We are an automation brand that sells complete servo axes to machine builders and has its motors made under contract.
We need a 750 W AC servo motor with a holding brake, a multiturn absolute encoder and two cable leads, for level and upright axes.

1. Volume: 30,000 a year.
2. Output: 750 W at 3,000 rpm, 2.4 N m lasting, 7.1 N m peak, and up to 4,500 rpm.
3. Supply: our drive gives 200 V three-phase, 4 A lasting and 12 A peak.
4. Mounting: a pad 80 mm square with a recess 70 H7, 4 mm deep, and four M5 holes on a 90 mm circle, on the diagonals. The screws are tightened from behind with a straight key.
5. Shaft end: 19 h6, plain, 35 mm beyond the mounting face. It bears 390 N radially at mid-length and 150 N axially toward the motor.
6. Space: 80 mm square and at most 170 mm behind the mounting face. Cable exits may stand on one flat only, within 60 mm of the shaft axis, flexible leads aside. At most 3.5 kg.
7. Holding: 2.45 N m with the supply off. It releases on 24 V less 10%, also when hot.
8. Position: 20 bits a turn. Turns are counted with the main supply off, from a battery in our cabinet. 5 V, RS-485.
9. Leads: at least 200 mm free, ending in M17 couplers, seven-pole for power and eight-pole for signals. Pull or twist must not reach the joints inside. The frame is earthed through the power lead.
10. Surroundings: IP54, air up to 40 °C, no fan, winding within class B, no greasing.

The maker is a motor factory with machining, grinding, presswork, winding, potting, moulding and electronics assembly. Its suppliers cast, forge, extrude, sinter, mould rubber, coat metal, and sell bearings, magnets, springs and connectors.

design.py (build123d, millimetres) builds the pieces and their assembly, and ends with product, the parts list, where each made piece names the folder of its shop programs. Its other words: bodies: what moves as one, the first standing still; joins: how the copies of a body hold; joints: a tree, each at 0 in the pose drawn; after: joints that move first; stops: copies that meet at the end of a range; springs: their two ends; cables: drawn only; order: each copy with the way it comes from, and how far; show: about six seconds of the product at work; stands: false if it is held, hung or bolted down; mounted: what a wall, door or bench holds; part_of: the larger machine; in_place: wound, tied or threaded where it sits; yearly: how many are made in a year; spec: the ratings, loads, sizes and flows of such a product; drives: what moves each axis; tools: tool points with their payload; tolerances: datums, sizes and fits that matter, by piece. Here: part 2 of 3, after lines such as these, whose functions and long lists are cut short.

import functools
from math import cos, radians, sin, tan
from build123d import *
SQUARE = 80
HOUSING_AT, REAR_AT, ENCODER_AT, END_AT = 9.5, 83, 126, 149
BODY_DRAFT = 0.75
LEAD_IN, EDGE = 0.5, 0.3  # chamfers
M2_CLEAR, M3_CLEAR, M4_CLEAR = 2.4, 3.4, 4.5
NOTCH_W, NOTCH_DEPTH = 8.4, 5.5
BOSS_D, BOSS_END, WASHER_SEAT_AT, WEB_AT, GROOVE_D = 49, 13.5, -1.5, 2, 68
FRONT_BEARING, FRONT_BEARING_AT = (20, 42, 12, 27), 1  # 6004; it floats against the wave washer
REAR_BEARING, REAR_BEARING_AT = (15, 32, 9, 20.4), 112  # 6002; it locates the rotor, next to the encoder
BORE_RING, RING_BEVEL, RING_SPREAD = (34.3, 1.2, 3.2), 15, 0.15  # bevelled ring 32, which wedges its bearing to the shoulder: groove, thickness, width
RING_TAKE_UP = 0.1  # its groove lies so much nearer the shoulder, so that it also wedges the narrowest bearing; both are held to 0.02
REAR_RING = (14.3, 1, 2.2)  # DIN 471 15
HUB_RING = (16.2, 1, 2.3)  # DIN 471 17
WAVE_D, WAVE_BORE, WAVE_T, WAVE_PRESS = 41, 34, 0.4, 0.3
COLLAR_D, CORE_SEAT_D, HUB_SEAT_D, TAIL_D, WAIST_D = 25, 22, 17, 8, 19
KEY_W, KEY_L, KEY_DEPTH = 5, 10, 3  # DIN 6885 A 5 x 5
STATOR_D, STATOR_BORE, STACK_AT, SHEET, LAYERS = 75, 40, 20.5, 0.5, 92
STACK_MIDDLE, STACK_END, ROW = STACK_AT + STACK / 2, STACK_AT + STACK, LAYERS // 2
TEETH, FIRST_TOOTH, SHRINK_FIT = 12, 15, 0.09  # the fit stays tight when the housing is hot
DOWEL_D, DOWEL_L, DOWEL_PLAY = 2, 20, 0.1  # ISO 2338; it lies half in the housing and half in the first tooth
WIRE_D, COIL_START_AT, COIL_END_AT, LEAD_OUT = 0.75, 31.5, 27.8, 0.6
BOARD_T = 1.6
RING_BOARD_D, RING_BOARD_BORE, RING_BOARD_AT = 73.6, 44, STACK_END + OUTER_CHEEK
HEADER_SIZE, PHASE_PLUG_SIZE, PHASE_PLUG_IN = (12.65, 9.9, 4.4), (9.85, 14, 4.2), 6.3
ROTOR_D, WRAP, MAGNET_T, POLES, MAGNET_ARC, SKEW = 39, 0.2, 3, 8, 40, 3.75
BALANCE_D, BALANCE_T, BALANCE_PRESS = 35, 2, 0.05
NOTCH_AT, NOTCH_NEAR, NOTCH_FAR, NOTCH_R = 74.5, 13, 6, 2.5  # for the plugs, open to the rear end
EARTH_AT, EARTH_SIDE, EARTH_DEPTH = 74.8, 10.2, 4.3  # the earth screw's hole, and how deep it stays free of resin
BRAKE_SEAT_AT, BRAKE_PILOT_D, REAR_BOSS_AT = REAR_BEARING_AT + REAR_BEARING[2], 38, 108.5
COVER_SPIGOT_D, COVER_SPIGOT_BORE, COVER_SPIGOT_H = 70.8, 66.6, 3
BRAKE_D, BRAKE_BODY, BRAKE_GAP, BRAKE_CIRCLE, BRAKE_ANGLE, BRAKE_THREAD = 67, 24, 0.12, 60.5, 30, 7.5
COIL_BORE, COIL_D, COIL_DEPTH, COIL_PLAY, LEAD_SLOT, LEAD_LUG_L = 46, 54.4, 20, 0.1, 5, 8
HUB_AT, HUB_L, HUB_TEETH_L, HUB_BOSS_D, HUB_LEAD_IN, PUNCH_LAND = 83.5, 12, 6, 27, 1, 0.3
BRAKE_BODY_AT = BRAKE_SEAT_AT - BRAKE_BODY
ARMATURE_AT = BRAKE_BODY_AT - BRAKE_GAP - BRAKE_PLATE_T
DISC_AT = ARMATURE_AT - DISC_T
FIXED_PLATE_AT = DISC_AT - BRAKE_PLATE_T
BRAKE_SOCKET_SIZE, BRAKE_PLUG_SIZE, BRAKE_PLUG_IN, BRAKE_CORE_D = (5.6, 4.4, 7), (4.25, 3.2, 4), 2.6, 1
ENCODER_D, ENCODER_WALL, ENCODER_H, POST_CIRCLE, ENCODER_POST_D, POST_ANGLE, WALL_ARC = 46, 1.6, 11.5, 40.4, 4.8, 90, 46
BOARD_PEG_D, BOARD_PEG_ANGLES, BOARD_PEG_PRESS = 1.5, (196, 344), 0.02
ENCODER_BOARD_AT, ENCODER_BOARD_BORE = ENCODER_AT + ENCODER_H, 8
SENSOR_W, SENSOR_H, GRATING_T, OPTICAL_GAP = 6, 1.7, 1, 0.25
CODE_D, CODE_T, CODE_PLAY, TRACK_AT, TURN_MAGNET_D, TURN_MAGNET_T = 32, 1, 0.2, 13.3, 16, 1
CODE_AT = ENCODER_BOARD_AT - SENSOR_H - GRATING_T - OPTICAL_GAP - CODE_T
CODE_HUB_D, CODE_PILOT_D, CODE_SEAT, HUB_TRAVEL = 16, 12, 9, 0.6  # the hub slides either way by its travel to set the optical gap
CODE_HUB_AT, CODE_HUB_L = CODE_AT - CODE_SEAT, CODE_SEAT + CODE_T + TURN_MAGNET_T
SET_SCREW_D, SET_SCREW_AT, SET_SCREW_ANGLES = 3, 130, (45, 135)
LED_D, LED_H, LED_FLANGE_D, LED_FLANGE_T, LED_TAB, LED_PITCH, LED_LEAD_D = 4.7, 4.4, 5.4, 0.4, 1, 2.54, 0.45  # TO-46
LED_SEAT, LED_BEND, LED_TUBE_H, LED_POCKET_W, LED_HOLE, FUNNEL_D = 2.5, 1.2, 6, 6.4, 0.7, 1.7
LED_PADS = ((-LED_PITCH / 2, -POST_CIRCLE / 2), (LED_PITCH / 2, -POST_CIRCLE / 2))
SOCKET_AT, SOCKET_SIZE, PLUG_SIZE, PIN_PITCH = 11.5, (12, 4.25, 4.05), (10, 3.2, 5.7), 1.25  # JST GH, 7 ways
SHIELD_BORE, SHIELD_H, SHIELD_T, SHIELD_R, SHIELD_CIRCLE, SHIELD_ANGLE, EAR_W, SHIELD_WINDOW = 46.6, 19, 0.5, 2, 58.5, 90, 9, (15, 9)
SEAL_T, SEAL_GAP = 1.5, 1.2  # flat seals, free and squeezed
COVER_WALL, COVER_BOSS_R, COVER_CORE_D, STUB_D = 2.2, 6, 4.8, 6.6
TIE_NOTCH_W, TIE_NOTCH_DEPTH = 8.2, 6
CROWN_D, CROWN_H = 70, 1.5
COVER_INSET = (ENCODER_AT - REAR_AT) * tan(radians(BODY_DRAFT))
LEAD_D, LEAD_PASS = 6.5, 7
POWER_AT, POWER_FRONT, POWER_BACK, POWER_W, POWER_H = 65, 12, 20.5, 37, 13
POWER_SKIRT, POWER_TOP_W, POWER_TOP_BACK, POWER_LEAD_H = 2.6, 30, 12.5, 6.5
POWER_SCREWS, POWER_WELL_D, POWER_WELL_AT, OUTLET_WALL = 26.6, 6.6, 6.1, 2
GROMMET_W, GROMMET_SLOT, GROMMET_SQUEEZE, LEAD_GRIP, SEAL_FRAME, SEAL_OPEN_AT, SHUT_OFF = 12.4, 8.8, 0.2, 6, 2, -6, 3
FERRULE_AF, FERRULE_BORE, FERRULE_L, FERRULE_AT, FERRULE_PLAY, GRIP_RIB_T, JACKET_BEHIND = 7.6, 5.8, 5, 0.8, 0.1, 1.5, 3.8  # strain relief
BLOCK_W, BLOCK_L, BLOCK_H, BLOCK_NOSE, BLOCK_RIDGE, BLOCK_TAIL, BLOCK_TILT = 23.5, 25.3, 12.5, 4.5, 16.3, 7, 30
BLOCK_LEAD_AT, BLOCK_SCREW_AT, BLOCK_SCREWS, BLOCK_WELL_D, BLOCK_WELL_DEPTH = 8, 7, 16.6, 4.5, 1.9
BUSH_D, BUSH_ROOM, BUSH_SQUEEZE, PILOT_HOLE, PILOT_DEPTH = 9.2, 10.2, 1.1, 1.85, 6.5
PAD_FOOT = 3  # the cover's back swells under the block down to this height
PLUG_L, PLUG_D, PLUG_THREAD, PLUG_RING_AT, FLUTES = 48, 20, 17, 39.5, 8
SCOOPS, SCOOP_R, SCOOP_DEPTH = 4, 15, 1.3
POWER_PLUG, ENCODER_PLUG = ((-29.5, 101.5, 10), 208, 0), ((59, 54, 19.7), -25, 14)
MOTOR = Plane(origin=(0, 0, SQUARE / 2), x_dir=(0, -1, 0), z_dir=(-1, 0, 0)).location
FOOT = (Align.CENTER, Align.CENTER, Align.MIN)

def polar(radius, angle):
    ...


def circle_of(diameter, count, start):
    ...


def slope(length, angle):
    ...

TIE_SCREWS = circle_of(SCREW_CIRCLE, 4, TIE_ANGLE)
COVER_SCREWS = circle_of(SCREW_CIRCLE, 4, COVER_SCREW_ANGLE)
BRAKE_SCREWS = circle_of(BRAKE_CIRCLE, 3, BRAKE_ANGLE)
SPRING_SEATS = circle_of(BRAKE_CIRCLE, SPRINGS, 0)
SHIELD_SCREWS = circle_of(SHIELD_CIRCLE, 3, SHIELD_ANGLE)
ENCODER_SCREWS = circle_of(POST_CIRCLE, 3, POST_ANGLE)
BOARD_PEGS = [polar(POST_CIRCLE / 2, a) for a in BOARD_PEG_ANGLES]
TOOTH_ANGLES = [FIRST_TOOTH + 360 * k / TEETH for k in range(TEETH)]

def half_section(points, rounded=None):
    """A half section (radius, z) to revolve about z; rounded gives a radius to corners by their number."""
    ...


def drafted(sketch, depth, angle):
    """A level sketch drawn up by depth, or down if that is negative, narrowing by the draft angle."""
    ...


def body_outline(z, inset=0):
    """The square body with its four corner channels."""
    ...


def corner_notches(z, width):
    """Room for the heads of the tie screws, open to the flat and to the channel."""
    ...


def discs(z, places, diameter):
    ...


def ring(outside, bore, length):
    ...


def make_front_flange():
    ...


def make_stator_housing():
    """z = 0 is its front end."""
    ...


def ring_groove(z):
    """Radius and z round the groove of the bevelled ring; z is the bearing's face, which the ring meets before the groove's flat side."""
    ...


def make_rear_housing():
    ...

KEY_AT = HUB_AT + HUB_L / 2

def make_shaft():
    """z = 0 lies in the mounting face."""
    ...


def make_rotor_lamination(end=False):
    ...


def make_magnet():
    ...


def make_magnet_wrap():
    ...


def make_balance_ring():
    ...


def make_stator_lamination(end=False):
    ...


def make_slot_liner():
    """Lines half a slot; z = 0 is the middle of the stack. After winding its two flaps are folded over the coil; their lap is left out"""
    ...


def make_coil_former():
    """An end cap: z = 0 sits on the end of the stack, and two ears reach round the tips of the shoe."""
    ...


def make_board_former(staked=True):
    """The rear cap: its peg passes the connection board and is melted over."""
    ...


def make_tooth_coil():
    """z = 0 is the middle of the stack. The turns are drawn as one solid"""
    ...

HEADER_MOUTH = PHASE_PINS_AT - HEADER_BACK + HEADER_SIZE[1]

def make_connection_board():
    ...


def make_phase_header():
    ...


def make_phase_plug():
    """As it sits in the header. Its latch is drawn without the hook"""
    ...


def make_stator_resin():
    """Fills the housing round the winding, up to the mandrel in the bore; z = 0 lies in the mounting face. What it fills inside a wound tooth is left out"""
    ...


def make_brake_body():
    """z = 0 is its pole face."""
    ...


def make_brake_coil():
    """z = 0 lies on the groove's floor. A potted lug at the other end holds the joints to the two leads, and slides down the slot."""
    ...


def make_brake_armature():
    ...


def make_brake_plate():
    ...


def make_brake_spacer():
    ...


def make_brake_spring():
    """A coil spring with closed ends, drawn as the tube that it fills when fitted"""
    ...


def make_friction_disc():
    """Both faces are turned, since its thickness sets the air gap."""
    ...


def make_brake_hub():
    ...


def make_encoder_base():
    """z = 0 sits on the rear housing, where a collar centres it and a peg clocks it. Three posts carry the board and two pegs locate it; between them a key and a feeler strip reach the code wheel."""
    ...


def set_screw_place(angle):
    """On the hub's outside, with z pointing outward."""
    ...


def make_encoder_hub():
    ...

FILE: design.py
def make_code_disc():
    """Its bore has play, so that the tracks can be centred on the hub's bore before the adhesive is cured."""
    return ring(CODE_D, CODE_PILOT_D + CODE_PLAY, CODE_T)


def make_turn_magnet():
    return ring(TURN_MAGNET_D, CODE_PILOT_D + 0.04, TURN_MAGNET_T)


def make_led():
    """TO-46 with a lens; z = 0 is the top of its flange. Both leads are formed round to stand up through the board."""
    can, flange, low = LED_D / 2, LED_FLANGE_D / 2, -LED_FLANGE_T - LED_BEND
    out, top = TRACK_AT - POST_CIRCLE / 2, ENCODER_H + BOARD_T + LEAD_OUT - LED_SEAT
    with BuildPart() as led:
        revolve(half_section([(0, -LED_FLANGE_T), (flange, -LED_FLANGE_T), (flange, 0), (can, 0), (can, LED_H - LED_FLANGE_T), (0, LED_H - LED_FLANGE_T)], {4: 1.2}), Axis.Z)
        with PolarLocations(flange, 1, -45):
            Box(2 * LED_TAB, LED_TAB, LED_FLANGE_T, align=(Align.CENTER, Align.CENTER, Align.MAX))
        for x, _ in LED_PADS:
            with BuildLine():
                FilletPolyline((x, 0, -LED_FLANGE_T), (x, 0, low), (x, out, low), (x, out, top), radius=LED_LEAD_D)
            with BuildSketch(Plane.XY.offset(-LED_FLANGE_T)):
                with Locations((x, 0)):
                    Circle(LED_LEAD_D / 2)
            sweep()
    return led.part


def block(length, width, height):
    with BuildPart() as box:
        Box(length, width, height, align=FOOT)
    return box.part


def make_opto_sensor():
    return block(SENSOR_W, SENSOR_W, SENSOR_H)


def make_grating():
    return block(SENSOR_W - 1, SENSOR_W - 1, GRATING_T)


def make_encoder_board():
    with BuildPart() as board:
        add(ring(ENCODER_D, ENCODER_BOARD_BORE, BOARD_T))
        for places, diameter in ((ENCODER_SCREWS, M2_CLEAR), (BOARD_PEGS, BOARD_PEG_D), (LED_PADS, LED_HOLE)):
            with Locations(*places):
                Hole(diameter / 2)
    return board.part


def plug_section(z, play=0):
    """The plug with the rib that keys it."""
    with BuildSketch(Plane.XY.offset(z)) as section:
        Rectangle(PLUG_SIZE[0] + play, PLUG_SIZE[1] - 0.6 + play)
        with Locations((0, 0.6)):
            Rectangle(3 + play, PLUG_SIZE[1] - 0.6 + play)
    return section.sketch


def make_board_socket():
    with BuildPart() as socket:
        Box(*SOCKET_SIZE, align=FOOT)
        extrude(plug_section(1), amount=SOCKET_SIZE[2], mode=Mode.SUBTRACT)
    return socket.part


def make_board_plug():
    with BuildPart() as plug:
        extrude(plug_section(0), amount=PLUG_SIZE[2])
    return plug.part


def shield_section(reach):
    """Half section of the drawn cup, with its flange out to that radius."""
    bore, t, r = SHIELD_BORE / 2, SHIELD_T, SHIELD_R
    return half_section([(0, SHIELD_H - t), (bore, SHIELD_H - t), (bore, 0), (reach, 0), (reach, t), (bore + t, t), (bore + t, SHIELD_H), (0, SHIELD_H)], {1: r, 2: r + t, 5: r, 6: r + t})


def make_encoder_shield():
    with BuildPart() as shield:
        revolve(shield_section(COVER_SPIGOT_BORE / 2), Axis.Z)
        with BuildSketch():
            Circle(SHIELD_BORE / 2 + SHIELD_T + SHIELD_R + 0.3)
            with PolarLocations(COVER_SPIGOT_BORE / 2 - 0.6, 3, SHIELD_ANGLE):
                RectangleRounded(12, EAR_W, 2.5, align=(Align.MAX, Align.CENTER))
            with Locations(*SHIELD_SCREWS):
                Circle(M3_CLEAR / 2, mode=Mode.SUBTRACT)
            with Locations((0, SOCKET_AT)):
                RectangleRounded(*SHIELD_WINDOW, 2, mode=Mode.SUBTRACT)
        extrude(amount=SHIELD_H, mode=Mode.INTERSECT)
    return shield.part


# Encoder cover and outlet
COVER_AT = ENCODER_AT + SEAL_GAP
COVER_L = END_AT - COVER_AT
# The block's foot on the cover's top, in the cover's coordinates
BLOCK_SEAT = Plane(origin=(0, SQUARE / 2 - COVER_INSET, 0), x_dir=(0, sin(radians(BODY_DRAFT)), -cos(radians(BODY_DRAFT))),
                   z_dir=(0, cos(radians(BODY_DRAFT)), sin(radians(BODY_DRAFT)))).location


def on_slope(back, side=0, depth=0):
    """A place on the block's front slope, so far behind its nose, with z out of the slope."""
    return Pos(-back, side, BLOCK_NOSE + slope(back, BLOCK_TILT)) * Rot(0, BLOCK_TILT, 0) * Pos(0, 0, -depth)


def slope_depth(back):
    """From the front slope to the block's foot, square to the slope."""
    return (BLOCK_NOSE + slope(back, BLOCK_TILT)) / cos(radians(BLOCK_TILT))


BLOCK_SCREW_SIDES = (BLOCK_SCREWS / 2, -BLOCK_SCREWS / 2)


# The lead's hole and two pilot holes in the cover's top: place on the block's slope, diameter, depth under the top
COVER_HOLES = [(BLOCK_LEAD_AT, 0, LEAD_D + 0.1, 5.5), *[(BLOCK_SCREW_AT, y, PILOT_HOLE, PILOT_DEPTH) for y in BLOCK_SCREW_SIDES]]


def on_cover(back, side):
    """Where the line square to the block's slope meets the cover's top."""
    return BLOCK_SEAT * on_slope(back, side, slope_depth(back))


def pad_outline(z, inset=0):
    top = SQUARE / 2 - COVER_INSET - slope(z, BODY_DRAFT)
    with BuildSketch(Plane.XY.offset(z)) as pad:
        with Locations((0, (top + PAD_FOOT) / 2)):
            RectangleRounded(BLOCK_W - 2 * inset, top - PAD_FOOT - 2 * inset, 1)
    return pad.sketch


@functools.cache
def cover_room():
    """All that the core forms inside the cover"""
    depth = COVER_L - COVER_WALL
    with BuildPart() as room:
        with BuildSketch(mode=Mode.PRIVATE) as mouth:
            add(body_outline(0, COVER_INSET + COVER_WALL))
            add(discs(0, TIE_SCREWS + COVER_SCREWS, 2 * COVER_BOSS_R), mode=Mode.SUBTRACT)
            fillet(mouth.vertices(), 1.2)
        add(drafted(mouth.sketch, depth, BODY_DRAFT))
        fillet(room.faces().sort_by(Axis.Z)[-1].edges(), 0.7)
        revolve(half_section([(0, depth), (CROWN_D / 2 - 1.5, depth), (CROWN_D / 2 - 4.5, depth + CROWN_H), (0, depth + CROWN_H)]), Axis.Z)
        add(drafted(pad_outline(depth - 1, COVER_WALL + 0.1), BLOCK_L - COVER_L + 1, 1))
        # Ribs that take the block's screws
        with BuildSketch(Plane.XY.offset(BLOCK_L)):
            with Locations(*[(x, SQUARE / 2 - 3.5) for x in BLOCK_SCREW_SIDES]):
                RectangleRounded(4.6, 10, 1.5)
        extrude(amount=9.5 - BLOCK_L, taper=0.6, mode=Mode.SUBTRACT)
    return room.part


def cover_notches():
    return drafted(corner_notches(0, TIE_NOTCH_W), TIE_NOTCH_DEPTH - SEAL_GAP, 3)


@functools.cache
def cover_moulding():
    """z = 0 is its mouth; four stubs reach through the seal to the rear housing."""
    notch = TIE_NOTCH_DEPTH - SEAL_GAP
    with BuildPart() as cover:
        add(drafted(body_outline(0, COVER_INSET), COVER_L, BODY_DRAFT))
        fillet(cover.faces().sort_by(Axis.Z)[-1].edges(), 0.8)
        revolve(half_section([(0, COVER_L), (CROWN_D / 2, COVER_L), (CROWN_D / 2 - 3, COVER_L + CROWN_H), (0, COVER_L + CROWN_H)]), Axis.Z)
        add(drafted(pad_outline(COVER_L - 1), BLOCK_L - COVER_L + 1, BODY_DRAFT))
        add(drafted(discs(0, COVER_SCREWS, STUB_D), -SEAL_GAP, 3))
        add(cover_room(), mode=Mode.SUBTRACT)
        add(cover_notches(), mode=Mode.SUBTRACT)
        add(drafted(discs(notch, TIE_SCREWS, COVER_CORE_D), COVER_L - COVER_WALL - notch, 0.75), mode=Mode.SUBTRACT)
        add(drafted(discs(-SEAL_GAP, COVER_SCREWS, 4.2), COVER_L + SEAL_GAP, 1), mode=Mode.SUBTRACT)
    return cover.part


def make_encoder_cover():
    with BuildPart() as cover:
        add(cover_moulding())
        for back, side, d, depth in COVER_HOLES:
            with Locations(on_cover(back, side)):
                Cylinder(d / 2, 2 * depth, mode=Mode.SUBTRACT)
    return cover.part


def make_cover_seal():
    with BuildPart() as seal:
        with BuildSketch():
            add(body_outline(0, COVER_INSET + 0.2))
            for x, y in TIE_SCREWS + COVER_SCREWS:
                SlotCenterPoint((x + 2.5 * x / abs(x), y + 2.5 * y / abs(y)), (x, y), TIE_NOTCH_W, mode=Mode.SUBTRACT)
            Circle(COVER_SPIGOT_D / 2, mode=Mode.SUBTRACT)
        extrude(amount=SEAL_T)
    return seal.part


def block_body(wall=0):
    """The encoder outlet's ridge-roofed shape, or with a wall the room under it."""
    w, t = wall, tan(radians(BLOCK_TILT))
    nose = BLOCK_NOSE + w * t - w / cos(radians(BLOCK_TILT))
    tail = BLOCK_TAIL - 0.4 * w
    points = [(-w, 0), (-w, nose), (-w - (BLOCK_H - w - nose) / t, BLOCK_H - w), (0.2 * w - BLOCK_RIDGE, BLOCK_H - w),
              (w - BLOCK_L + bool(w) * slope(tail + 1, BLOCK_TILT + 2), tail + bool(w)), (w - BLOCK_L, 0)]
    with BuildPart() as shape:
        with BuildSketch(Plane.XZ):
            Polygon(*points, align=None)
        extrude(amount=BLOCK_W, both=True)
        with BuildSketch(Plane.YZ):
            Trapezoid(BLOCK_W - 2 * w, BLOCK_H + 1, 88.8, align=(Align.CENTER, Align.MIN))
        extrude(amount=-BLOCK_L, mode=Mode.INTERSECT)
    return shape.part


def make_encoder_outlet():
    """The origin is the middle of its nose's foot."""
    with BuildPart() as room:
        add(block_body(OUTLET_WALL))
        for back, side, d in [(BLOCK_LEAD_AT, 0, BUSH_ROOM + 3.2), *[(BLOCK_SCREW_AT, y, BLOCK_WELL_D + 2) for y in BLOCK_SCREW_SIDES]]:
            with Locations(on_slope(back, side, 20)):
                Cone(d / 2 - 0.2, d / 2 + 0.15, 20, align=FOOT, mode=Mode.SUBTRACT)
    with BuildPart() as outlet:
        add(block_body())
        fillet(outlet.edges().filter_by(Axis.Y).group_by(Axis.Z)[-1], 2)
        add(room.part, mode=Mode.SUBTRACT)
        with Locations(on_slope(BLOCK_LEAD_AT, 0, 20)):
            Cone(BUSH_ROOM / 2 + 0.3, BUSH_ROOM / 2, 20 - OUTLET_WALL, align=FOOT, mode=Mode.SUBTRACT)
            Cylinder(LEAD_PASS / 2, 21, align=FOOT, mode=Mode.SUBTRACT)
        with Locations(*[on_slope(BLOCK_SCREW_AT, y) for y in BLOCK_SCREW_SIDES]):
            CounterBoreHole(1.25, BLOCK_WELL_D / 2, BLOCK_WELL_DEPTH, 20)
    return outlet.part


def make_encoder_outlet_seal():
    """A bush along z from its top, cut to the slant of the cover. Squeezed endwise, it grips the lead."""
    length = slope_depth(BLOCK_LEAD_AT) - OUTLET_WALL + BUSH_SQUEEZE
    with BuildPart() as bush:
        with BuildSketch():
            Circle(BUSH_D / 2)
            Circle(LEAD_GRIP / 2, mode=Mode.SUBTRACT)
        extrude(amount=-2 * length)
        split(bisect_by=Plane(Pos(0, 0, -length) * Rot(0, -BLOCK_TILT, 0)))
    return bush.part


# Power outlet
POWER_SCREW_PLACES = [(0, POWER_SCREWS / 2), (0, -POWER_SCREWS / 2)]


def power_body(wall=0):
    """The power outlet's shape, or with a wall the room under it."""
    levels = [(SEAL_GAP, 0, POWER_BACK, POWER_W), (POWER_SKIRT - 0.4 * wall, 0.05, POWER_BACK - 0.05, POWER_W - 0.1), (POWER_H - wall, 0.3, POWER_TOP_BACK + 0.5 * wall, POWER_TOP_W + 0.5 * wall)]
    with BuildPart() as shape:
        for z, lean, back, width in levels:
            with BuildSketch(Plane.XY.offset(z)):
                with Locations(((POWER_FRONT - lean - back) / 2, 0)):
                    RectangleRounded(POWER_FRONT - lean + back - 2 * wall, width - 2 * wall, 0.8)
        loft(ruled=True)
    return shape.part


def power_wells(z, diameter):
    with BuildSketch(Plane.XY.offset(z)) as wells:
        for x, y in POWER_SCREW_PLACES:
            SlotCenterPoint((x, 1.5 * y), (x, y), diameter)
    return wells.sketch


def lead_slot(x, width):
    """A slot round the lead, open toward the housing, to draw along x."""
    with BuildSketch(Plane.YZ.offset(x)) as slot:
        with BuildLine():
            flare = width / 2 + slope(POWER_LEAD_H, SHUT_OFF)
            Polyline((-width / 2, POWER_LEAD_H), (-flare, 0), (flare, 0), (width / 2, POWER_LEAD_H))
            ThreePointArc((width / 2, POWER_LEAD_H), (0, POWER_LEAD_H + width / 2), (-width / 2, POWER_LEAD_H))
        make_face()
    return slot.sketch


CRADLE_FROM, CRADLE_TO = FERRULE_AT - FERRULE_PLAY - GRIP_RIB_T, FERRULE_AT + FERRULE_L + FERRULE_PLAY + GRIP_RIB_T


@functools.cache
def power_room():
    """Inside the outlet: bosses under the screws, and a cradle that holds the lead's ferrule against pull, push and twist"""
    depth = SEAL_T + 0.5 - POWER_H
    with BuildPart() as cradle:
        with BuildSketch(Plane.XY.offset(POWER_H), mode=Mode.PRIVATE) as walls:
            with Locations((CRADLE_FROM, 0)):
                Rectangle(CRADLE_TO - CRADLE_FROM, FERRULE_AF + 2 * GRIP_RIB_T + 0.2, align=(Align.MIN, Align.CENTER))
                Rectangle(GRIP_RIB_T, POWER_SCREWS - POWER_WELL_D, align=(Align.MIN, Align.CENTER))
            with Locations((FERRULE_AT + FERRULE_L / 2, 0)):
                Rectangle(FERRULE_L + FERRULE_PLAY, FERRULE_AF, mode=Mode.SUBTRACT)
        add(drafted(walls.sketch, depth, 0.6))
        extrude(lead_slot(CRADLE_FROM, LEAD_D), amount=CRADLE_TO - CRADLE_FROM, dir=(1, 0, 0), mode=Mode.SUBTRACT)
    with BuildPart() as room:
        add(power_body(OUTLET_WALL))
        fillet(room.faces().sort_by(Axis.Z)[-1].edges(), 0.6)
        add(drafted(power_wells(POWER_H, POWER_WELL_D + 3.8), -POWER_H, 1), mode=Mode.SUBTRACT)
        add(cradle.part, mode=Mode.SUBTRACT)
        extrude(lead_slot(POWER_FRONT, GROMMET_SLOT), amount=OUTLET_WALL + 1, dir=(-1, 0, 0))
    return room.part


def make_power_outlet():
    """The origin lies on the housing between its screws; two stubs reach through the seal. It is set down over the finished wiring."""
    with BuildPart() as outlet:
        add(power_body())
        add(power_room(), mode=Mode.SUBTRACT)
        add(drafted(discs(SEAL_GAP, POWER_SCREW_PLACES, STUB_D), -SEAL_GAP, 3))
        add(drafted(power_wells(POWER_H, POWER_WELL_D), POWER_WELL_AT - POWER_H, 1), mode=Mode.SUBTRACT)
        add(drafted(discs(0, POWER_SCREW_PLACES, M3_CLEAR + 0.15), POWER_WELL_AT, 0.75), mode=Mode.SUBTRACT)
    return outlet.part


def make_power_outlet_seal():
    """A flat frame with the lead's grommet standing on it; the grommet is squeezed between cradle and front wall, and its nose fills the wall's slot"""
    rear, wall, squeeze = SEAL_FRAME + 0.2 - POWER_BACK, POWER_FRONT - OUTLET_WALL, GROMMET_SQUEEZE
    with BuildPart() as seal:
        with BuildSketch():
            with Locations(((POWER_FRONT - POWER_BACK) / 2, 0)):
                RectangleRounded(POWER_FRONT + POWER_BACK - 0.4, POWER_W - 0.4, 0.8)
            with Locations((rear, 0)):
                RectangleRounded(SEAL_OPEN_AT - rear, POWER_W - 0.4 - 2 * SEAL_FRAME, 1, align=(Align.MIN, Align.CENTER), mode=Mode.SUBTRACT)
            with Locations(*POWER_SCREW_PLACES):
                Circle(STUB_D / 2, mode=Mode.SUBTRACT)
        extrude(amount=SEAL_T)
        with Locations((CRADLE_TO - squeeze, 0)):
            Box(wall - CRADLE_TO + 2 * squeeze, GROMMET_W, POWER_H - OUTLET_WALL + squeeze, align=(Align.MIN, Align.CENTER, Align.MIN))
        extrude(lead_slot(wall, GROMMET_SLOT + 2 * squeeze), amount=OUTLET_WALL - 0.3, dir=(1, 0, 0))
        with BuildSketch(Plane.YZ):
            with Locations((0, POWER_LEAD_H)):
                Circle(LEAD_GRIP / 2)
        extrude(amount=POWER_FRONT, mode=Mode.SUBTRACT)
    return seal.part


# Bought parts
LUG_D, LUG_T, LUG_REACH, LUG_BARREL, LUG_CRIMP = 5.6, 0.8, 4.3, 2.6, 4
SEALING_WASHER, TOOTHED_WASHER, CORE_WIRE_D = (7.2, 4.1, 1), (6, 3.2, 0.4), 1.5  # outside, bore, length


def make_earth_lug():
    """A flag terminal: its barrel lies across the tongue, along x."""
    with BuildPart() as lug:
        with BuildSketch():
            Circle(LUG_D / 2)
            Rectangle(LUG_CRIMP, LUG_REACH, align=(Align.CENTER, Align.MIN))
            Circle(1.6, mode=Mode.SUBTRACT)
        extrude(amount=LUG_T)
        with BuildSketch(Plane.YZ):
            with Locations((LUG_REACH, LUG_BARREL / 2 + 0.05)):
                Circle(LUG_BARREL / 2)
        extrude(amount=LUG_CRIMP / 2, both=True)
    return lug.part


def make_lead_ferrule():
    """Crimped to a hexagon, so that it sinks into the jacket; its flats face along y."""
    with BuildPart() as ferrule:
        with BuildSketch():
            RegularPolygon(FERRULE_AF / 2, 6, major_radius=False)
            Circle(FERRULE_BORE / 2, mode=Mode.SUBTRACT)
        extrude(amount=FERRULE_L)
    return ferrule.part


def make_sealing_washer():
    return ring(*SEALING_WASHER)


def make_toothed_washer():
    """Its teeth bite through the anodising; drawn pressed flat"""
    return ring(*TOOTHED_WASHER)


def brake_plug_section(z):
    """The plug with the two ribs that key it."""
    width, thickness, _ = BRAKE_PLUG_SIZE
    with BuildSketch(Plane.XY.offset(z)) as section:
        Rectangle(width - 1, thickness)
        Rectangle(width, thickness / 2, align=(Align.CENTER, Align.MIN))
    return section.sketch


def make_brake_socket():
    with BuildPart() as socket:
        Box(*BRAKE_SOCKET_SIZE, align=FOOT)
        extrude(brake_plug_section(BRAKE_SOCKET_SIZE[2]), amount=-BRAKE_PLUG_IN, mode=Mode.SUBTRACT)
    return socket.part


def make_brake_plug():
    with BuildPart() as plug:
        extrude(brake_plug_section(0), amount=BRAKE_PLUG_SIZE[2])
    return plug.part


def make_dowel():
    with BuildPart() as dowel:
        Cylinder(DOWEL_D / 2, DOWEL_L, align=FOOT)
        chamfer(dowel.edges().filter_by(GeomType.CIRCLE), EDGE)
    return dowel.part


def make_connector():
    """A straight coupler along z from its cable end: fluted gland nut, shell with four finger scoops and two grooves, and M17 x 1 spigot."""
    r, thread, nut, waist = PLUG_D / 2, PLUG_THREAD / 2, 15, (18, 29.5)
    with BuildPart() as shell:
        with BuildSketch(Plane.XZ):
            with BuildLine():
                Polyline((r - 0.3, waist[1]), (r - 0.3, 32), (r - 0.8, 32.3), (r - 0.8, 32.9), (r - 0.4, 33.2), (r - 0.5, 34.4), (r - 1, 34.7), (r - 1, 35.3), (r - 0.7, 35.6), (r - 0.7, 36.6),
                         (thread, 37.6), (thread, PLUG_RING_AT - 0.9), (thread - 1.1, PLUG_RING_AT - 0.9),
                         (thread - 1.1, PLUG_RING_AT + 0.9), (thread, PLUG_RING_AT + 0.9), (thread, PLUG_L - 0.6), (thread - 0.6, PLUG_L), (thread - 1.3, PLUG_L), (thread - 1.3, PLUG_L - 13),
                         (0, PLUG_L - 13), (0, 4), (LEAD_PASS / 2, 4), (LEAD_PASS / 2, 0), (r - 2, 0), (r - 0.5, 1.5), (r, nut - 4), (r, nut), (r - 0.5, nut + 0.3), (r - 0.1, nut + 0.6), (r - 0.1, waist[0]))
                ThreePointArc((r - 0.1, waist[0]), (r - 0.5, sum(waist) / 2), (r - 0.3, waist[1]))
            make_face()
        revolve(axis=Axis.Z)
        with BuildSketch():
            with PolarLocations(r + 6, FLUTES, 180 / FLUTES):
                Circle(6.8)
        extrude(amount=nut + 0.3, mode=Mode.SUBTRACT)
        with Locations((0, 0, sum(waist) / 2)):
            with PolarLocations(r + SCOOP_R - SCOOP_DEPTH, SCOOPS, 180 / SCOOPS):
                Cylinder(SCOOP_R, PLUG_D, rotation=(90, 0, 0), mode=Mode.SUBTRACT)
    return shell.part


def make_connector_insert(pins, pin_d):
    """The keyed insulator with its pins, from the floor of the spigot."""
    with BuildPart() as insert:
        revolve(half_section([(0, 0), (PLUG_THREAD / 2 - 1.3, 0), (PLUG_THREAD / 2 - 1.3, 12), (PLUG_THREAD / 2 - 2, 12), (PLUG_THREAD / 2 - 2, 4), (0, 4)]), Axis.Z)
        extrude(discs(4, circle_of(8, pins, 0), pin_d), amount=6)
        extrude(discs(4, [polar(PLUG_THREAD / 2 - 2.2, 180 / pins)], 1.6), amount=7)
    return insert.part


def make_o_ring(bore, cord):
    with BuildPart() as o_ring:
        Torus((bore + cord) / 2, cord / 2)
    return o_ring.part


def make_inner_ring(bore, outside, width, race):
    """The row of balls is drawn as one ring, and the two rubber seals as part of the outer ring"""
    with BuildPart() as inner:
        add(ring(race, bore, width))
        chamfer(inner.edges().filter_by(GeomType.CIRCLE).group_by(SortBy.RADIUS)[0], 0.3)
        with Locations((0, 0, width / 2)):
            Torus(race / 2 - 1, width / 6)
    return inner.part


def make_outer_ring(bore, outside, width, race):
    with BuildPart() as outer:
        add(ring(outside, race + 0.06, width))
        chamfer(outer.edges().filter_by(GeomType.CIRCLE).group_by(SortBy.RADIUS)[-1], 0.3)
        with Locations((0, 0, width / 2)):
            Torus(race / 2 - 1, width / 6 + 0.03, mode=Mode.SUBTRACT)
    return outer.part


def make_retaining_ring(groove, thickness, width, inside=False):
    """An open ring with two eyes, as it sits in its groove."""
    way = -1 if inside else 1
    eye = groove / 2 + way * width * 0.75
    with BuildPart() as clip:
        with BuildSketch():
            with Locations((0 if inside else -width / 5, 0)):
                Circle(groove / 2 if inside else groove / 2 + width * 0.8)
            with Locations((width / 5 if inside else 0, 0)):
                Circle(groove / 2 - width * 0.8 if inside else groove / 2, mode=Mode.SUBTRACT)
            with Locations((eye, width * 0.9), (eye, -width * 0.9)):
                Circle(width * 0.55)
                Circle(width * 0.28, mode=Mode.SUBTRACT)
            Rectangle(groove, width * 0.7, align=(Align.MIN, Align.CENTER), mode=Mode.SUBTRACT)
            Circle(groove / 2, mode=Mode.INTERSECT if inside else Mode.SUBTRACT)
        extrude(amount=thickness)
    return clip.part


def make_bevelled_ring():
    """The ring that holds the rear bearing; z = 0 is its bevelled side. It springs outward, and is drawn a little into its groove's bevel."""
    groove, thickness, width = BORE_RING
    spread = RING_SPREAD - RING_TAKE_UP / slope(1, RING_BEVEL)
    mouth, floor = [(r + spread, z - RING_TAKE_UP) for r, z in ring_groove(thickness)[:2]]
    with BuildPart() as clip:
        add(make_retaining_ring(groove + 2 * spread, thickness, width, inside=True))
        revolve(half_section([mouth, (floor[0], 0), floor]), Axis.Z, mode=Mode.SUBTRACT)
    return clip.part


def make_wave_washer():
    """Three waves, pressed from 4.3 to 2.5 high; drawn only a little higher than their room"""
    height = FRONT_BEARING_AT - WASHER_SEAT_AT + WAVE_PRESS - WAVE_T
    steps = 24
    with BuildPart() as washer:
        for k in range(steps):
            for angle in (360 * k / steps, 360 * (k + 1) / steps):
                z = height * (1 - cos(radians(3 * angle))) / 2
                with BuildSketch(Plane(origin=(0, 0, z), x_dir=(*polar(1, angle), 0), z_dir=(*polar(1, angle - 90), 0))):
                    with Locations((WAVE_BORE / 2, 0)):
                        Rectangle((WAVE_D - WAVE_BORE) / 2, WAVE_T, align=Align.MIN)
            loft(ruled=True)
    return washer.part


def make_key():
    with BuildPart() as key:
        with BuildSketch():
            SlotOverall(KEY_L, KEY_W)
        extrude(amount=KEY_W)
    return key.part


def shank(d, length):
    return [(d / 2, 0), (d / 2, 0.12 * d - length), (0.38 * d, -length), (0, -length)]


def make_cap_screw(length):
    """ISO 4762 M4."""
    with BuildPart() as screw:
        revolve(half_section([(0, 4), (3.15, 4), (3.5, 3.6), (3.5, 0), *shank(4, length)]), Axis.Z)
        with BuildSketch(Plane.XY.offset(4)):
            RegularPolygon(1.5, 6, major_radius=False)
        extrude(amount=-2.2, mode=Mode.SUBTRACT)
    return screw.part


def make_set_screw(d, length):
    """ISO 4026; z = 0 is its top."""
    with BuildPart() as screw:
        revolve(half_section([(0, 0), *shank(d, length)]), Axis.Z)
        with BuildSketch():
            RegularPolygon(d / 4, 6, major_radius=False)
        extrude(amount=-d / 2, mode=Mode.SUBTRACT)
    return screw.part


def make_pan_screw(d, length, tapping=False):
    """ISO 7045, or a thread-forming screw with the same head."""
    head, height = {2: (4, 1.6), 2.2: (4.2, 1.8), 3: (5.6, 2.4)}[d]
    body = [(d / 2, 0), (d / 2, 0.8 * d - length), (0.2, -length), (0, -length)] if tapping else shank(d, length)
    with BuildPart() as screw:
        revolve(half_section([(0, height), (head / 2, height), (head / 2, 0), *body], {1: 0.55 * height}), Axis.Z)
        with BuildSketch(Plane.XY.offset(height)):
            Rectangle(d, d / 4)
            Rectangle(d / 4, d)
        extrude(amount=-0.55 * height, mode=Mode.SUBTRACT)
    return screw.part


# Places
def at(z, place=(0, 0), turn=0):
    return MOTOR * Pos(*place, z) * Rot(0, 0, turn)


def lying(where):
    start, heading, dip = where
    return Pos(start) * Rot(0, 0, heading) * Rot(0, 90 + dip, 0)


OVER = Rot(180, 0, 0)
POWER_OUTLET = Pos(-POWER_AT, 0, SQUARE)
ENCODER_OUTLET = at(COVER_AT) * BLOCK_SEAT
EARTH_LUG = Pos(-EARTH_AT, EARTH_SIDE, SQUARE + TOOTHED_WASHER[2])
BUSH = ENCODER_OUTLET * on_slope(BLOCK_LEAD_AT)
FERRULE_DEPTH = slope_depth(BLOCK_LEAD_AT) + 5.2 + FERRULE_L
PHASE_HEADER = at(RING_BOARD_AT + BOARD_T)
BRAKE_SOCKET = Pos(-REAR_AT + 4, -NOTCH_NEAR + 3.7, SQUARE - 4) * Rot(0, 0, 90)
BRAKE_PLUG = BRAKE_SOCKET * Pos(0, 0, BRAKE_SOCKET_SIZE[2] - BRAKE_PLUG_IN)
BOARD_BACK = ENCODER_BOARD_AT + BOARD_T

if __name__ == "__main__":
    stator_sheet, rotor_sheet, magnet = make_stator_lamination(), make_rotor_lamination(), make_magnet()
    stator_end, rotor_end = make_stator_lamination(end=True), make_rotor_lamination(end=True)
    front_former, rear_former, liner, coil = make_coil_former(), make_board_former(), make_slot_liner(), make_tooth_coil()
    balance_ring, spacer, spring, connector = make_balance_ring(), make_brake_spacer(), make_brake_spring(), make_connector()
    m3 = {length: make_pan_screw(3, length) for length in (5, 10, 16, 30)}
    m4 = {length: make_cap_screw(length) for length in (16, 55)}
    m2, tapping, washer = make_pan_screw(2, 16), make_pan_screw(2.2, 13, tapping=True), make_sealing_washer()
    ferrule, set_screw = make_lead_ferrule(), make_set_screw(SET_SCREW_D, 4)
    assembly = Compound(children=[
        at(HOUSING_AT) * make_stator_housing(),  # Stator housing-1
        at(0) * make_front_flange(),  # Front flange-1
        at(REAR_AT) * make_rear_housing(),  # Rear housing-1
        *[at(NOTCH_DEPTH, p) * OVER * m4[16] for p in TIE_SCREWS],  # Flange screw
        *[at(ENCODER_AT, p) * washer for p in TIE_SCREWS],  # Tie screw seal
        *[at(ENCODER_AT + SEALING_WASHER[2], p) * m4[55] for p in TIE_SCREWS],  # Tie screw
        at(STACK_END - DOWEL_L, polar((STATOR_D + DOWEL_PLAY / 2) / 2, FIRST_TOOTH)) * make_dowel(),  # Stator dowel-1
        *[at(STACK_AT + SHEET * k, turn=a) * stator_sheet for a in TOOTH_ANGLES for k in range(LAYERS - 1)],  # Stator lamination
        *[at(STACK_END - SHEET, turn=a) * stator_end for a in TOOTH_ANGLES],  # Stator end lamination
        *[at(STACK_AT, turn=a) * OVER * front_former for a in TOOTH_ANGLES],  # Front coil former
        *[at(STACK_END, turn=a) * rear_former for a in TOOTH_ANGLES],  # Rear coil former
        *[at(STACK_MIDDLE, turn=a) * side * liner for a in TOOTH_ANGLES for side in (Pos(), OVER)],  # Slot liner
        *[at(STACK_MIDDLE, turn=a) * coil for a in TOOTH_ANGLES],  # Stator coil
        at(RING_BOARD_AT) * make_connection_board(),  # Connection board-1
        PHASE_HEADER * make_phase_header(),  # Phase header-1
        at(0) * make_stator_resin(),  # Stator resin-1
        at(0) * make_shaft(),  # Shaft-1
        *[at(z) * balance_ring for z in (STACK_AT - BALANCE_T, STACK_END)],  # Balance ring

        *[row * Pos(0, 0, SHEET * k) * rotor_sheet for row in (at(STACK_AT), at(STACK_END) * OVER) for k in range(ROW - 1)],  # Rotor lamination
        *[row * Pos(0, 0, SHEET * (ROW - 1)) * rotor_end for row in (at(STACK_AT), at(STACK_END) * OVER)],  # Rotor end lamination
        *[at(z, turn=skew + 360 * k / POLES) * magnet for z, skew in ((STACK_AT, SKEW), (STACK_MIDDLE, -SKEW)) for k in range(POLES)],  # Rotor magnet
        at(STACK_AT) * make_magnet_wrap(),  # Magnet wrap-1
        at(FRONT_BEARING_AT) * make_inner_ring(*FRONT_BEARING),  # Front bearing inner ring-1
        at(FRONT_BEARING_AT) * make_outer_ring(*FRONT_BEARING),  # Front bearing outer ring-1
        at(REAR_BEARING_AT) * make_inner_ring(*REAR_BEARING),  # Rear bearing inner ring-1
        at(REAR_BEARING_AT) * make_outer_ring(*REAR_BEARING),  # Rear bearing outer ring-1
        at(REAR_BEARING_AT - BORE_RING[1]) * make_bevelled_ring(),  # Bore retaining ring-1
        at(BRAKE_SEAT_AT) * make_retaining_ring(*REAR_RING),  # Shaft retaining ring-1
        at(HUB_AT + HUB_L, turn=180) * make_retaining_ring(*HUB_RING),  # Hub retaining ring-1
        at(WASHER_SEAT_AT - WAVE_PRESS / 2) * make_wave_washer(),  # Wave washer-1
        at(KEY_AT, (HUB_SEAT_D / 2 - KEY_DEPTH, 0)) * Rot(0, 90, 0) * make_key(),  # Key-1
        at(HUB_AT) * make_brake_hub(),  # Brake hub-1
        at(DISC_AT) * make_friction_disc(),  # Friction disc-1
        at(BRAKE_BODY_AT) * make_brake_body(),  # Brake body-1
        at(BRAKE_BODY_AT + COIL_DEPTH, turn=180) * OVER * make_brake_coil(),  # Brake coil-1
        at(ARMATURE_AT) * make_brake_armature(),  # Brake armature-1
        at(FIXED_PLATE_AT) * make_brake_plate(),  # Brake plate-1
        *[at(DISC_AT, p) * spacer for p in BRAKE_SCREWS],  # Brake spacer
        *[at(BRAKE_BODY_AT - BRAKE_GAP, p) * spring for p in SPRING_SEATS],  # Brake spring
        *[at(FIXED_PLATE_AT, p) * OVER * m3[16] for p in BRAKE_SCREWS],  # Brake plate screw
        *[at(ENCODER_AT, p) * m3[10] for p in BRAKE_SCREWS],  # Brake screw
        at(ENCODER_AT) * make_encoder_base(),  # Encoder base-1
        at(ENCODER_AT + LED_SEAT, (0, -TRACK_AT)) * make_led(),  # Encoder LED-1
        at(CODE_HUB_AT) * make_encoder_hub(),  # Encoder hub-1
        at(CODE_AT) * make_code_disc(),  # Code disc-1
        at(CODE_AT + CODE_T) * make_turn_magnet(),  # Turn magnet-1
        *[at(CODE_HUB_AT) * set_screw_place(a) * set_screw for a in SET_SCREW_ANGLES],  # Hub set screw
        at(ENCODER_BOARD_AT) * make_encoder_board(),  # Encoder board-1
        at(ENCODER_BOARD_AT - SENSOR_H, (0, -TRACK_AT)) * make_opto_sensor(),  # Opto sensor-1
        at(ENCODER_BOARD_AT - SENSOR_H - GRATING_T, (0, -TRACK_AT)) * make_grating(),  # Grating-1
        at(BOARD_BACK, (0, SOCKET_AT)) * make_board_socket(),  # Board socket-1
        at(BOARD_BACK + 1, (0, SOCKET_AT)) * make_board_plug(),  # Board plug-1
        *[at(BOARD_BACK, p) * m2 for p in ENCODER_SCREWS],  # Encoder screw
        at(ENCODER_AT) * make_encoder_shield(),  # Encoder shield-1
        *[at(ENCODER_AT + SHIELD_T, p) * m3[5] for p in SHIELD_SCREWS],  # Shield screw
        at(ENCODER_AT) * make_cover_seal(),  # Cover seal-1
        at(COVER_AT) * make_encoder_cover(),  # Encoder cover-1
        *[at(END_AT, p) * m3[30] for p in COVER_SCREWS],  # Cover screw
        ENCODER_OUTLET * on_slope(BLOCK_LEAD_AT, 0, OUTLET_WALL) * make_encoder_outlet_seal(),  # Encoder outlet seal-1
        ENCODER_OUTLET * make_encoder_outlet(),  # Encoder outlet-1
        *[ENCODER_OUTLET * on_slope(BLOCK_SCREW_AT, y, BLOCK_WELL_DEPTH) * tapping for y in BLOCK_SCREW_SIDES],  # Encoder outlet screw
        PHASE_HEADER * make_phase_plug(),  # Phase plug-1
        BRAKE_SOCKET * make_brake_socket(),  # Brake socket-1
        BRAKE_PLUG * make_brake_plug(),  # Brake plug-1
        Pos(-EARTH_AT, EARTH_SIDE, SQUARE) * make_toothed_washer(),  # Earth washer-1
        EARTH_LUG * make_earth_lug(),  # Earth lug-1
        EARTH_LUG * Pos(0, 0, LUG_T) * m3[5],  # Earth screw-1
        POWER_OUTLET * make_power_outlet_seal(),  # Power outlet seal-1
        POWER_OUTLET * Pos(FERRULE_AT, 0, POWER_LEAD_H) * Rot(0, 90, 0) * ferrule,  # Lead ferrule-1
        BUSH * Pos(0, 0, -FERRULE_DEPTH) * ferrule,  # Lead ferrule-2
        POWER_OUTLET * make_power_outlet(),  # Power outlet-1
        *[POWER_OUTLET * Pos(*p, POWER_WELL_AT) * m3[10] for p in POWER_SCREW_PLACES],  # Power outlet screw
        lying(POWER_PLUG) * connector,  # Power connector-1
        lying(POWER_PLUG) * Pos(0, 0, PLUG_L - 13) * make_connector_insert(7, 1),  # Power connector insert-1
        lying(ENCODER_PLUG) * connector,  # Encoder connector-1
        lying(ENCODER_PLUG) * Pos(0, 0, PLUG_L - 13) * make_connector_insert(8, 0.6),  # Encoder connector insert-1
        lying(ENCODER_PLUG) * Pos(0, 0, PLUG_RING_AT) * make_o_ring(14.5, 1.5),  # Connector O-ring-1
    ])


# Wiring
def spot(place, x=0, y=0, z=0):
    return (place * Pos(x, y, z)).position


def heading(place, x=0, y=0, z=1):
    return spot(place, x, y, z) - place.position


def cable(d, finish, points, start, end, between=None):
    """A cable on the frame through points; start and end are its directions there, and between gives directions to other points by their number."""
    points = [Vector(p) for p in points]
    ways = [Vector(start), *[(b - a) / (b - a).length ** 2 + (c - b) / (c - b).length ** 2 for a, b, c in zip(points, points[1:], points[2:])], Vector(end)]
    for k, way in (between or {}).items():
        ways[k] = Vector(way)
    return {"d": d, "finish": finish, "through": [["frame", list(p), list(w.normalized())] for p, w in zip(points, ways)]}


FORWARD, BACK, UP, DOWN = [1, 0, 0], [-1, 0, 0], [0, 0, 1], [0, 0, -1]
LEAD_Z = SQUARE + POWER_LEAD_H
JACKET_END = FERRULE_AT - JACKET_BEHIND - POWER_AT
BUSH_END = -FERRULE_DEPTH - 0.5
CORE_BEND = 3 * CORE_WIRE_D


def power_lead():
    way = [(JACKET_END, 0, LEAD_Z), (-52, 0, LEAD_Z), (-32, 1, 86), (-12, 3, 85), (7, 8, 82), (24, 19, 76), (37, 35, 67), (42, 52, 57), (38, 74, 45), (27, 93, 34), (12, 104, 24), (-4, 108, 16), (-18, 106, 11)]
    plug = lying(POWER_PLUG)
    return cable(LEAD_D, "black rubber", [*way, plug.position, spot(plug, z=4)], FORWARD, heading(plug))


def encoder_lead():
    way = [(-127, 0, 96.6), (-117.5, 0.5, 99.5), (-104, 3, 99.5), (-89, 8, 99), (-72, 16, 98), (-56, 27, 95), (-39, 41, 90), (-20, 58, 81), (-4, 68, 72), (10, 73, 62), (23, 72, 49), (35, 67, 35), (47, 60, 25)]
    plug = lying(ENCODER_PLUG)
    return cable(LEAD_D, "black rubber", [spot(BUSH, z=BUSH_END), spot(BUSH, z=-OUTLET_WALL), BUSH.position, *way, plug.position, spot(plug, z=4)], heading(BUSH), heading(plug), {2: heading(BUSH)})


def phase_core(pin, colour):
    end = spot(PHASE_HEADER, pin[0], HEADER_MOUTH + PHASE_PLUG_SIZE[1] - PHASE_PLUG_IN, HEADER_SIZE[2] / 2)
    return cable(CORE_WIRE_D, colour, [(JACKET_END, 0.5 * end.Y, LEAD_Z + 1.6 - 0.2 * abs(end.Y)), end + Vector(CORE_BEND, 0, CORE_BEND), end], BACK, DOWN, {1: BACK})


def brake_core(side):
    end = spot(BRAKE_PLUG, side * PIN_PITCH / 2, 0, BRAKE_PLUG_SIZE[2])
    return cable(BRAKE_CORE_D, "yellow plastic", [(JACKET_END, -1 + 0.55 * side, LEAD_Z - 1.4), (-72.4, -4 + 0.8 * side, LEAD_Z - 0.6), (-76, end.Y + 1.6, LEAD_Z + 1.2), end], BACK, DOWN, {2: (-3, -1.6, 0)})


def coil_lead(side):
    """From the lug on the brake coil, along the channel in the rear housing, to the socket in the notch."""
    lug, end, y = (-BRAKE_BODY_AT - LEAD_LUG_L + 1.5, (SQUARE + BRAKE_D) / 2 - 0.5), spot(BRAKE_SOCKET, side * PIN_PITCH / 2), 0.65 * side
    way = [(lug[0], y, lug[1]), (-99, y - 0.5, 75), (-93, y - 4, 75), (-87, y - 8, 74.2), (-82.4, end.Y, 72.7), end]
    return cable(BRAKE_CORE_D, "yellow plastic", way, (1, 0, 1), UP, {4: FORWARD})


def earth_core():
    """It loops round its screw, so that it is the last core to come taut."""
    barrel = spot(EARTH_LUG, -LUG_CRIMP / 2, LUG_REACH, LUG_BARREL / 2)
    return cable(CORE_WIRE_D, "green plastic", [(JACKET_END, 1.4, LEAD_Z - 1), (-72.1, 2.7, 85.4), (-78.1, 5.1, 84.8), (-81.4, 9.9, 82.3), barrel], BACK, FORWARD, {3: (0, 1, -0.3)})


def encoder_core(k, colour):
    y, top = (3 - k) * PIN_PITCH, -BOARD_BACK - 1 - PLUG_SIZE[2]
    z = SQUARE / 2 + SOCKET_AT
    return cable(0.8, colour, [spot(BUSH, 0, 0.7 * y, BUSH_END), (-148, y, 65), (-149.2, y, z + 3.5), (top, y, z)], heading(BUSH, z=-1), FORWARD, {2: DOWN})


# Order of assembly
def copies(piece, count, first=1):
    return [f"{piece}-{k}" for k in range(first, first + count)]


def put(what, way, travel):
    return {"put": what if isinstance(what, list) else [what], "from": list(way), "travel": travel}


def first(what):
    return {"put": [what]}


def outward(angle):
    return heading(MOTOR, *polar(1, angle), 0)


def bearing(end):
    return [f"{end} bearing inner ring-1", f"{end} bearing outer ring-1"]


STACKS = [[*copies("Stator lamination", LAYERS - 1, k * (LAYERS - 1) + 1), f"Stator end lamination-{k + 1}"] for k in range(TEETH)]
CORES = [[*copies("Rotor lamination", ROW - 1, k * (ROW - 1) + 1), f"Rotor end lamination-{k + 1}"] for k in range(2)]
MAGNETS = copies("Rotor magnet", 2 * POLES)


def stack_steps(name, sheets, way):
    """The die interlocks and counts the sheets, and gives out a finished stack."""
    return {"group": name, "steps": [first(sheets[0]), *[put(sheet, way, 5) for sheet in sheets[1:]]]}


def tooth_steps(k):
    return {"group": f"tooth {k + 1}", "steps": [
        first(f"@stack {k + 1}"), put(f"Front coil former-{k + 1}", FORWARD, 8), put(f"Rear coil former-{k + 1}", BACK, 8),
        *[put(f"Slot liner-{2 * k + n}", outward(TOOTH_ANGLES[k] + turn), 10) for n, turn in ((1, 90), (2, -90))],
        {"put": [f"Stator coil-{k + 1}"], "in_place": "wound"}]}


def made(folder, material, finish, **more):
    return {"folder": folder, "material": material, "finish": finish, **more}


def bought(name, finish=None, material=None, grams=None, **more):
    return {"bought": name, **{k: v for k, v in (("finish", finish), ("material", material), ("grams", grams)) if v}, **more}


def fit(d, z, size, position=0.03):
    return {"at": [d / 2, 0, z], "size": size, "position": position, "ra": 0.8}


def face(radius, z, band=0.05):
    return {"at": [radius, 0, z], "place": band}


def thickness(radius, size, band):
    return {"general": "ISO 2768-mK", "datums": [[radius, 0, 0]], "features": [face(radius, size, band)]}


BLACK, CAST, AS_CAST = "#1c1d1d plastic", "aluminium A380", "#b0b2b2 aluminium"
POWER_CONNECTOR = "M17 power coupler, 7 pins, 630 V 14 A, IP67"
SIGNAL_CONNECTOR = "M17 signal coupler, 8 pins, 60 V 3.6 A, IP67"

product = {
    "name": "AC servo motor 750 W with holding brake and absolute encoder",
    "yearly": 30000,
    "part_of": "machine axis, whose servo drive feeds and protects it",
    "stands": False,
    "mounted": ["Front flange-1"],
    "pieces": {
        "Front flange": made("front_flange", CAST, AS_CAST),
        "Stator housing": made("stator_housing", "aluminium 6063-T6", "anodised aluminium"),
        "Rear housing": made("rear_housing", CAST, AS_CAST),
        "Shaft": made("shaft", "steel C45", "steel"),
        "Balance ring": made("balance_ring", "brass C360", "brass"),
        "Rotor lamination": made("rotor_lamination", "electrical steel M400-50A", "steel"),
        "Rotor end lamination": made("rotor_end_lamination", "electrical steel M400-50A", "steel"),
        "Stator lamination": made("stator_lamination", "electrical steel M400-50A", "steel"),
        "Stator end lamination": made("stator_end_lamination", "electrical steel M400-50A", "steel"),
        "Front coil former": made("front_coil_former", "PA6-GF30", "#e8e0c8 plastic"),
        "Rear coil former": made("rear_coil_former", "PA6-GF30", "#e8e0c8 plastic", set=True),
        "Connection board": made("connection_board", "FR4", "green"),
        "Brake body": made("brake_body", "sintered steel", "steel"),  # soft-magnetic iron powder
        "Brake armature": made("brake_armature", "mild steel S235", "steel"),
        "Brake plate": made("brake_plate", "mild steel S235", "steel"),
        "Brake spacer": made("brake_spacer", "free-cutting steel 11SMnPb30", "steel"),
        "Brake spring": made("brake_spring", "spring steel", "steel"),
        "Brake hub": made("brake_hub", "sintered steel", "steel"),
        "Friction disc": made("friction_disc", "bakelite", "#4a3a2a plastic"),
        "Encoder base": made("encoder_base", "PPS-GF40", BLACK),
        "Encoder hub": made("encoder_hub", "aluminium 6061-T6", "aluminium"),
        "Encoder board": made("encoder_board", "FR4", "green"),
        "Encoder shield": made("encoder_shield", "steel DC01", "zinc steel"),
        "Encoder cover": made("encoder_cover", "PBT-GF30 V0", BLACK),
        "Encoder outlet": made("encoder_outlet", "PBT-GF30 V0", BLACK),
        "Power outlet": made("power_outlet", "PBT-GF30 V0", BLACK),
        "Cover seal": made("cover_seal", "rubber NBR", "black rubber"),
        "Encoder outlet seal": made("encoder_outlet_seal", "rubber NBR", "black rubber"),
        "Power outlet seal": made("power_outlet_seal", "rubber NBR", "black rubber"),
        "Stator coil": bought("enamelled copper wire 0.75, class 180, 47 turns to a tooth coil, 200 V 4 A", "copper", "copper", 23),
        "Slot liner": bought("aramid insulating paper 0.25, class H, cut and creased to the slot", "#efe6c4 plastic", "aramid paper", 0.3, flexible=True),
        "Stator resin": bought("epoxy potting resin, mineral-filled, class F, poured under vacuum", "#2a2a2a plastic", "epoxy", 55),
        "Brake coil": bought("enamelled copper wire 0.236, grade 1B, 890 turns, self-bonded and taped, brake coil 24 V 10 W for 2.45 N m", "copper", "copper", 57),
        "Rotor magnet": bought("neodymium arc magnet N42SH, 3 x 23, 40 degrees", "nickel", "neodymium", 6.4),
        "Magnet wrap": bought("glass banding tape 0.2, resin-bonded", "#d9cf9a plastic", "glass fibre", 2),
        # Both bearings are sealed on both sides (2RS) and greased for life
        "Front bearing inner ring": bought("BEARING 6004"),
        "Front bearing outer ring": bought("BEARING 6004"),
        "Rear bearing inner ring": bought("BEARING 6002"),
        "Rear bearing outer ring": bought("BEARING 6002"),
        "Bore retaining ring": bought("bevelled circlip for a bore 32 x 1.2, 15 degrees", "blackened steel", "spring steel", 2.2, flexible=True),
        "Shaft retaining ring": bought("circlip DIN 471 15 x 1", "blackened steel", "spring steel", 0.7, flexible=True),
        "Hub retaining ring": bought("circlip DIN 471 17 x 1", "blackened steel", "spring steel", 0.8, flexible=True),
        "Wave washer": bought("wave spring washer 41 x 34 x 0.4, 4.3 high when free, bearing preload 64 N at 2.5", "blackened steel", "spring steel", 1.3, flexible=True),
        "Key": bought("parallel key DIN 6885 A 5 x 5 x 10", "steel", "steel C45", 1.8),
        "Code disc": bought("glass code disc 32 x 12.2 x 1 for a 20-bit absolute encoder", "clear", "glass", 1.7),
        "Grating": bought("glass reticle 5 x 5 x 1", "clear", "glass", 0.1),
        "Turn magnet": bought("bonded neodymium ring magnet 16 x 12 x 1, two poles across the diameter", "dark grey plastic", "neodymium", 0.5),
        "Encoder LED": bought("infrared LED 850 nm 20 mA with collimating lens, TO-46, with formed leads", "gold", "steel", 0.3),
        "Opto sensor": bought("photodiode array with interpolator, optical QFN 6 x 6, 3.3 V", BLACK, "epoxy", 0.2),
        "Board socket": bought("JST GH socket BM07B-GHS-TBT, keyed", "white plastic", "PA6", 0.2),
        "Board plug": bought("JST GH plug GHR-07V-S, keyed", "white plastic", "PA6", 0.2),
        "Phase header": bought("Molex Micro-Fit 3.0 header 43650-0300, keyed, 600 V 8.5 A", BLACK, "PA6", 1),
        "Phase plug": bought("Molex Micro-Fit 3.0 plug 43645-0300, keyed, 600 V 8.5 A", BLACK, "PA6", 0.8),
        "Brake socket": bought("Molex PicoBlade wire socket 51047-0200, keyed, 125 V 1 A", "white plastic", "PA6", 0.1),
        "Brake plug": bought("Molex PicoBlade plug 51021-0200, keyed, 125 V 1 A", "white plastic", "PA6", 0.1),
        "Stator dowel": bought("ISO2338 2x20"),
        "Earth washer": bought("serrated lock washer DIN 6798 A 3.2", "zinc steel", "spring steel", 0.06),
        "Lead ferrule": bought("crimp ferrule for a 6.5 cable, strain relief", "tin", "brass", 1),
        "Tie screw seal": bought("bonded sealing washer M4, 4.1 x 7.2 x 1", "blackened steel", "steel", 0.2),
        "Earth lug": bought("crimp flag ring terminal M3, 0.75 mm2", "tin", "copper", 0.4),
        "Power connector": bought(POWER_CONNECTOR, "nickel", "zinc", 42),
        "Power connector insert": bought(POWER_CONNECTOR, BLACK, "PBT-GF30", 4),
        "Encoder connector": bought(SIGNAL_CONNECTOR, "nickel", "zinc", 42),
        "Encoder connector insert": bought(SIGNAL_CONNECTOR, BLACK, "PBT-GF30", 3),
        "Connector O-ring": bought("ORING 14.5x1.5", "green rubber"),
        # Each machine screw but the earth screw has a thread-lock patch, which also seals the tapped holes that go through
        "Flange screw": bought("ISO4762 M4x16", "blackened steel"),
        "Tie screw": bought("ISO4762 M4x55", "blackened steel"),
        "Cover screw": bought("ISO7045 M3x30", "blackened steel"),
        "Power outlet screw": bought("ISO7045 M3x10", "blackened steel"),
        "Encoder outlet screw": bought("TAPPING 2.2x13", "blackened steel"),
        "Brake plate screw": bought("ISO7045 M3x16"),
        "Brake screw": bought("ISO7045 M3x10"),
        "Hub set screw": bought("ISO4026 M3x4"),
        "Encoder screw": bought("ISO7045 M2x16"),
        "Shield screw": bought("ISO7045 M3x5"),
        "Earth screw": bought("ISO7045 M3x5"),
    },
    "bodies": {
        "frame": ["Stator housing-1"],
        # The friction disc turns with the rotor, and also floats along its splines by the air gap
        "rotor": ["Shaft-1", *copies("Balance ring", 2), *CORES[0], *CORES[1], *MAGNETS, "Magnet wrap-1", "Front bearing inner ring-1", "Rear bearing inner ring-1", "Shaft retaining ring-1",
                  "Key-1", "Brake hub-1", "Hub retaining ring-1", "Friction disc-1", "Encoder hub-1", "Code disc-1", "Turn magnet-1", *copies("Hub set screw", 2)],
        "armature": ["Brake armature-1"],
    },
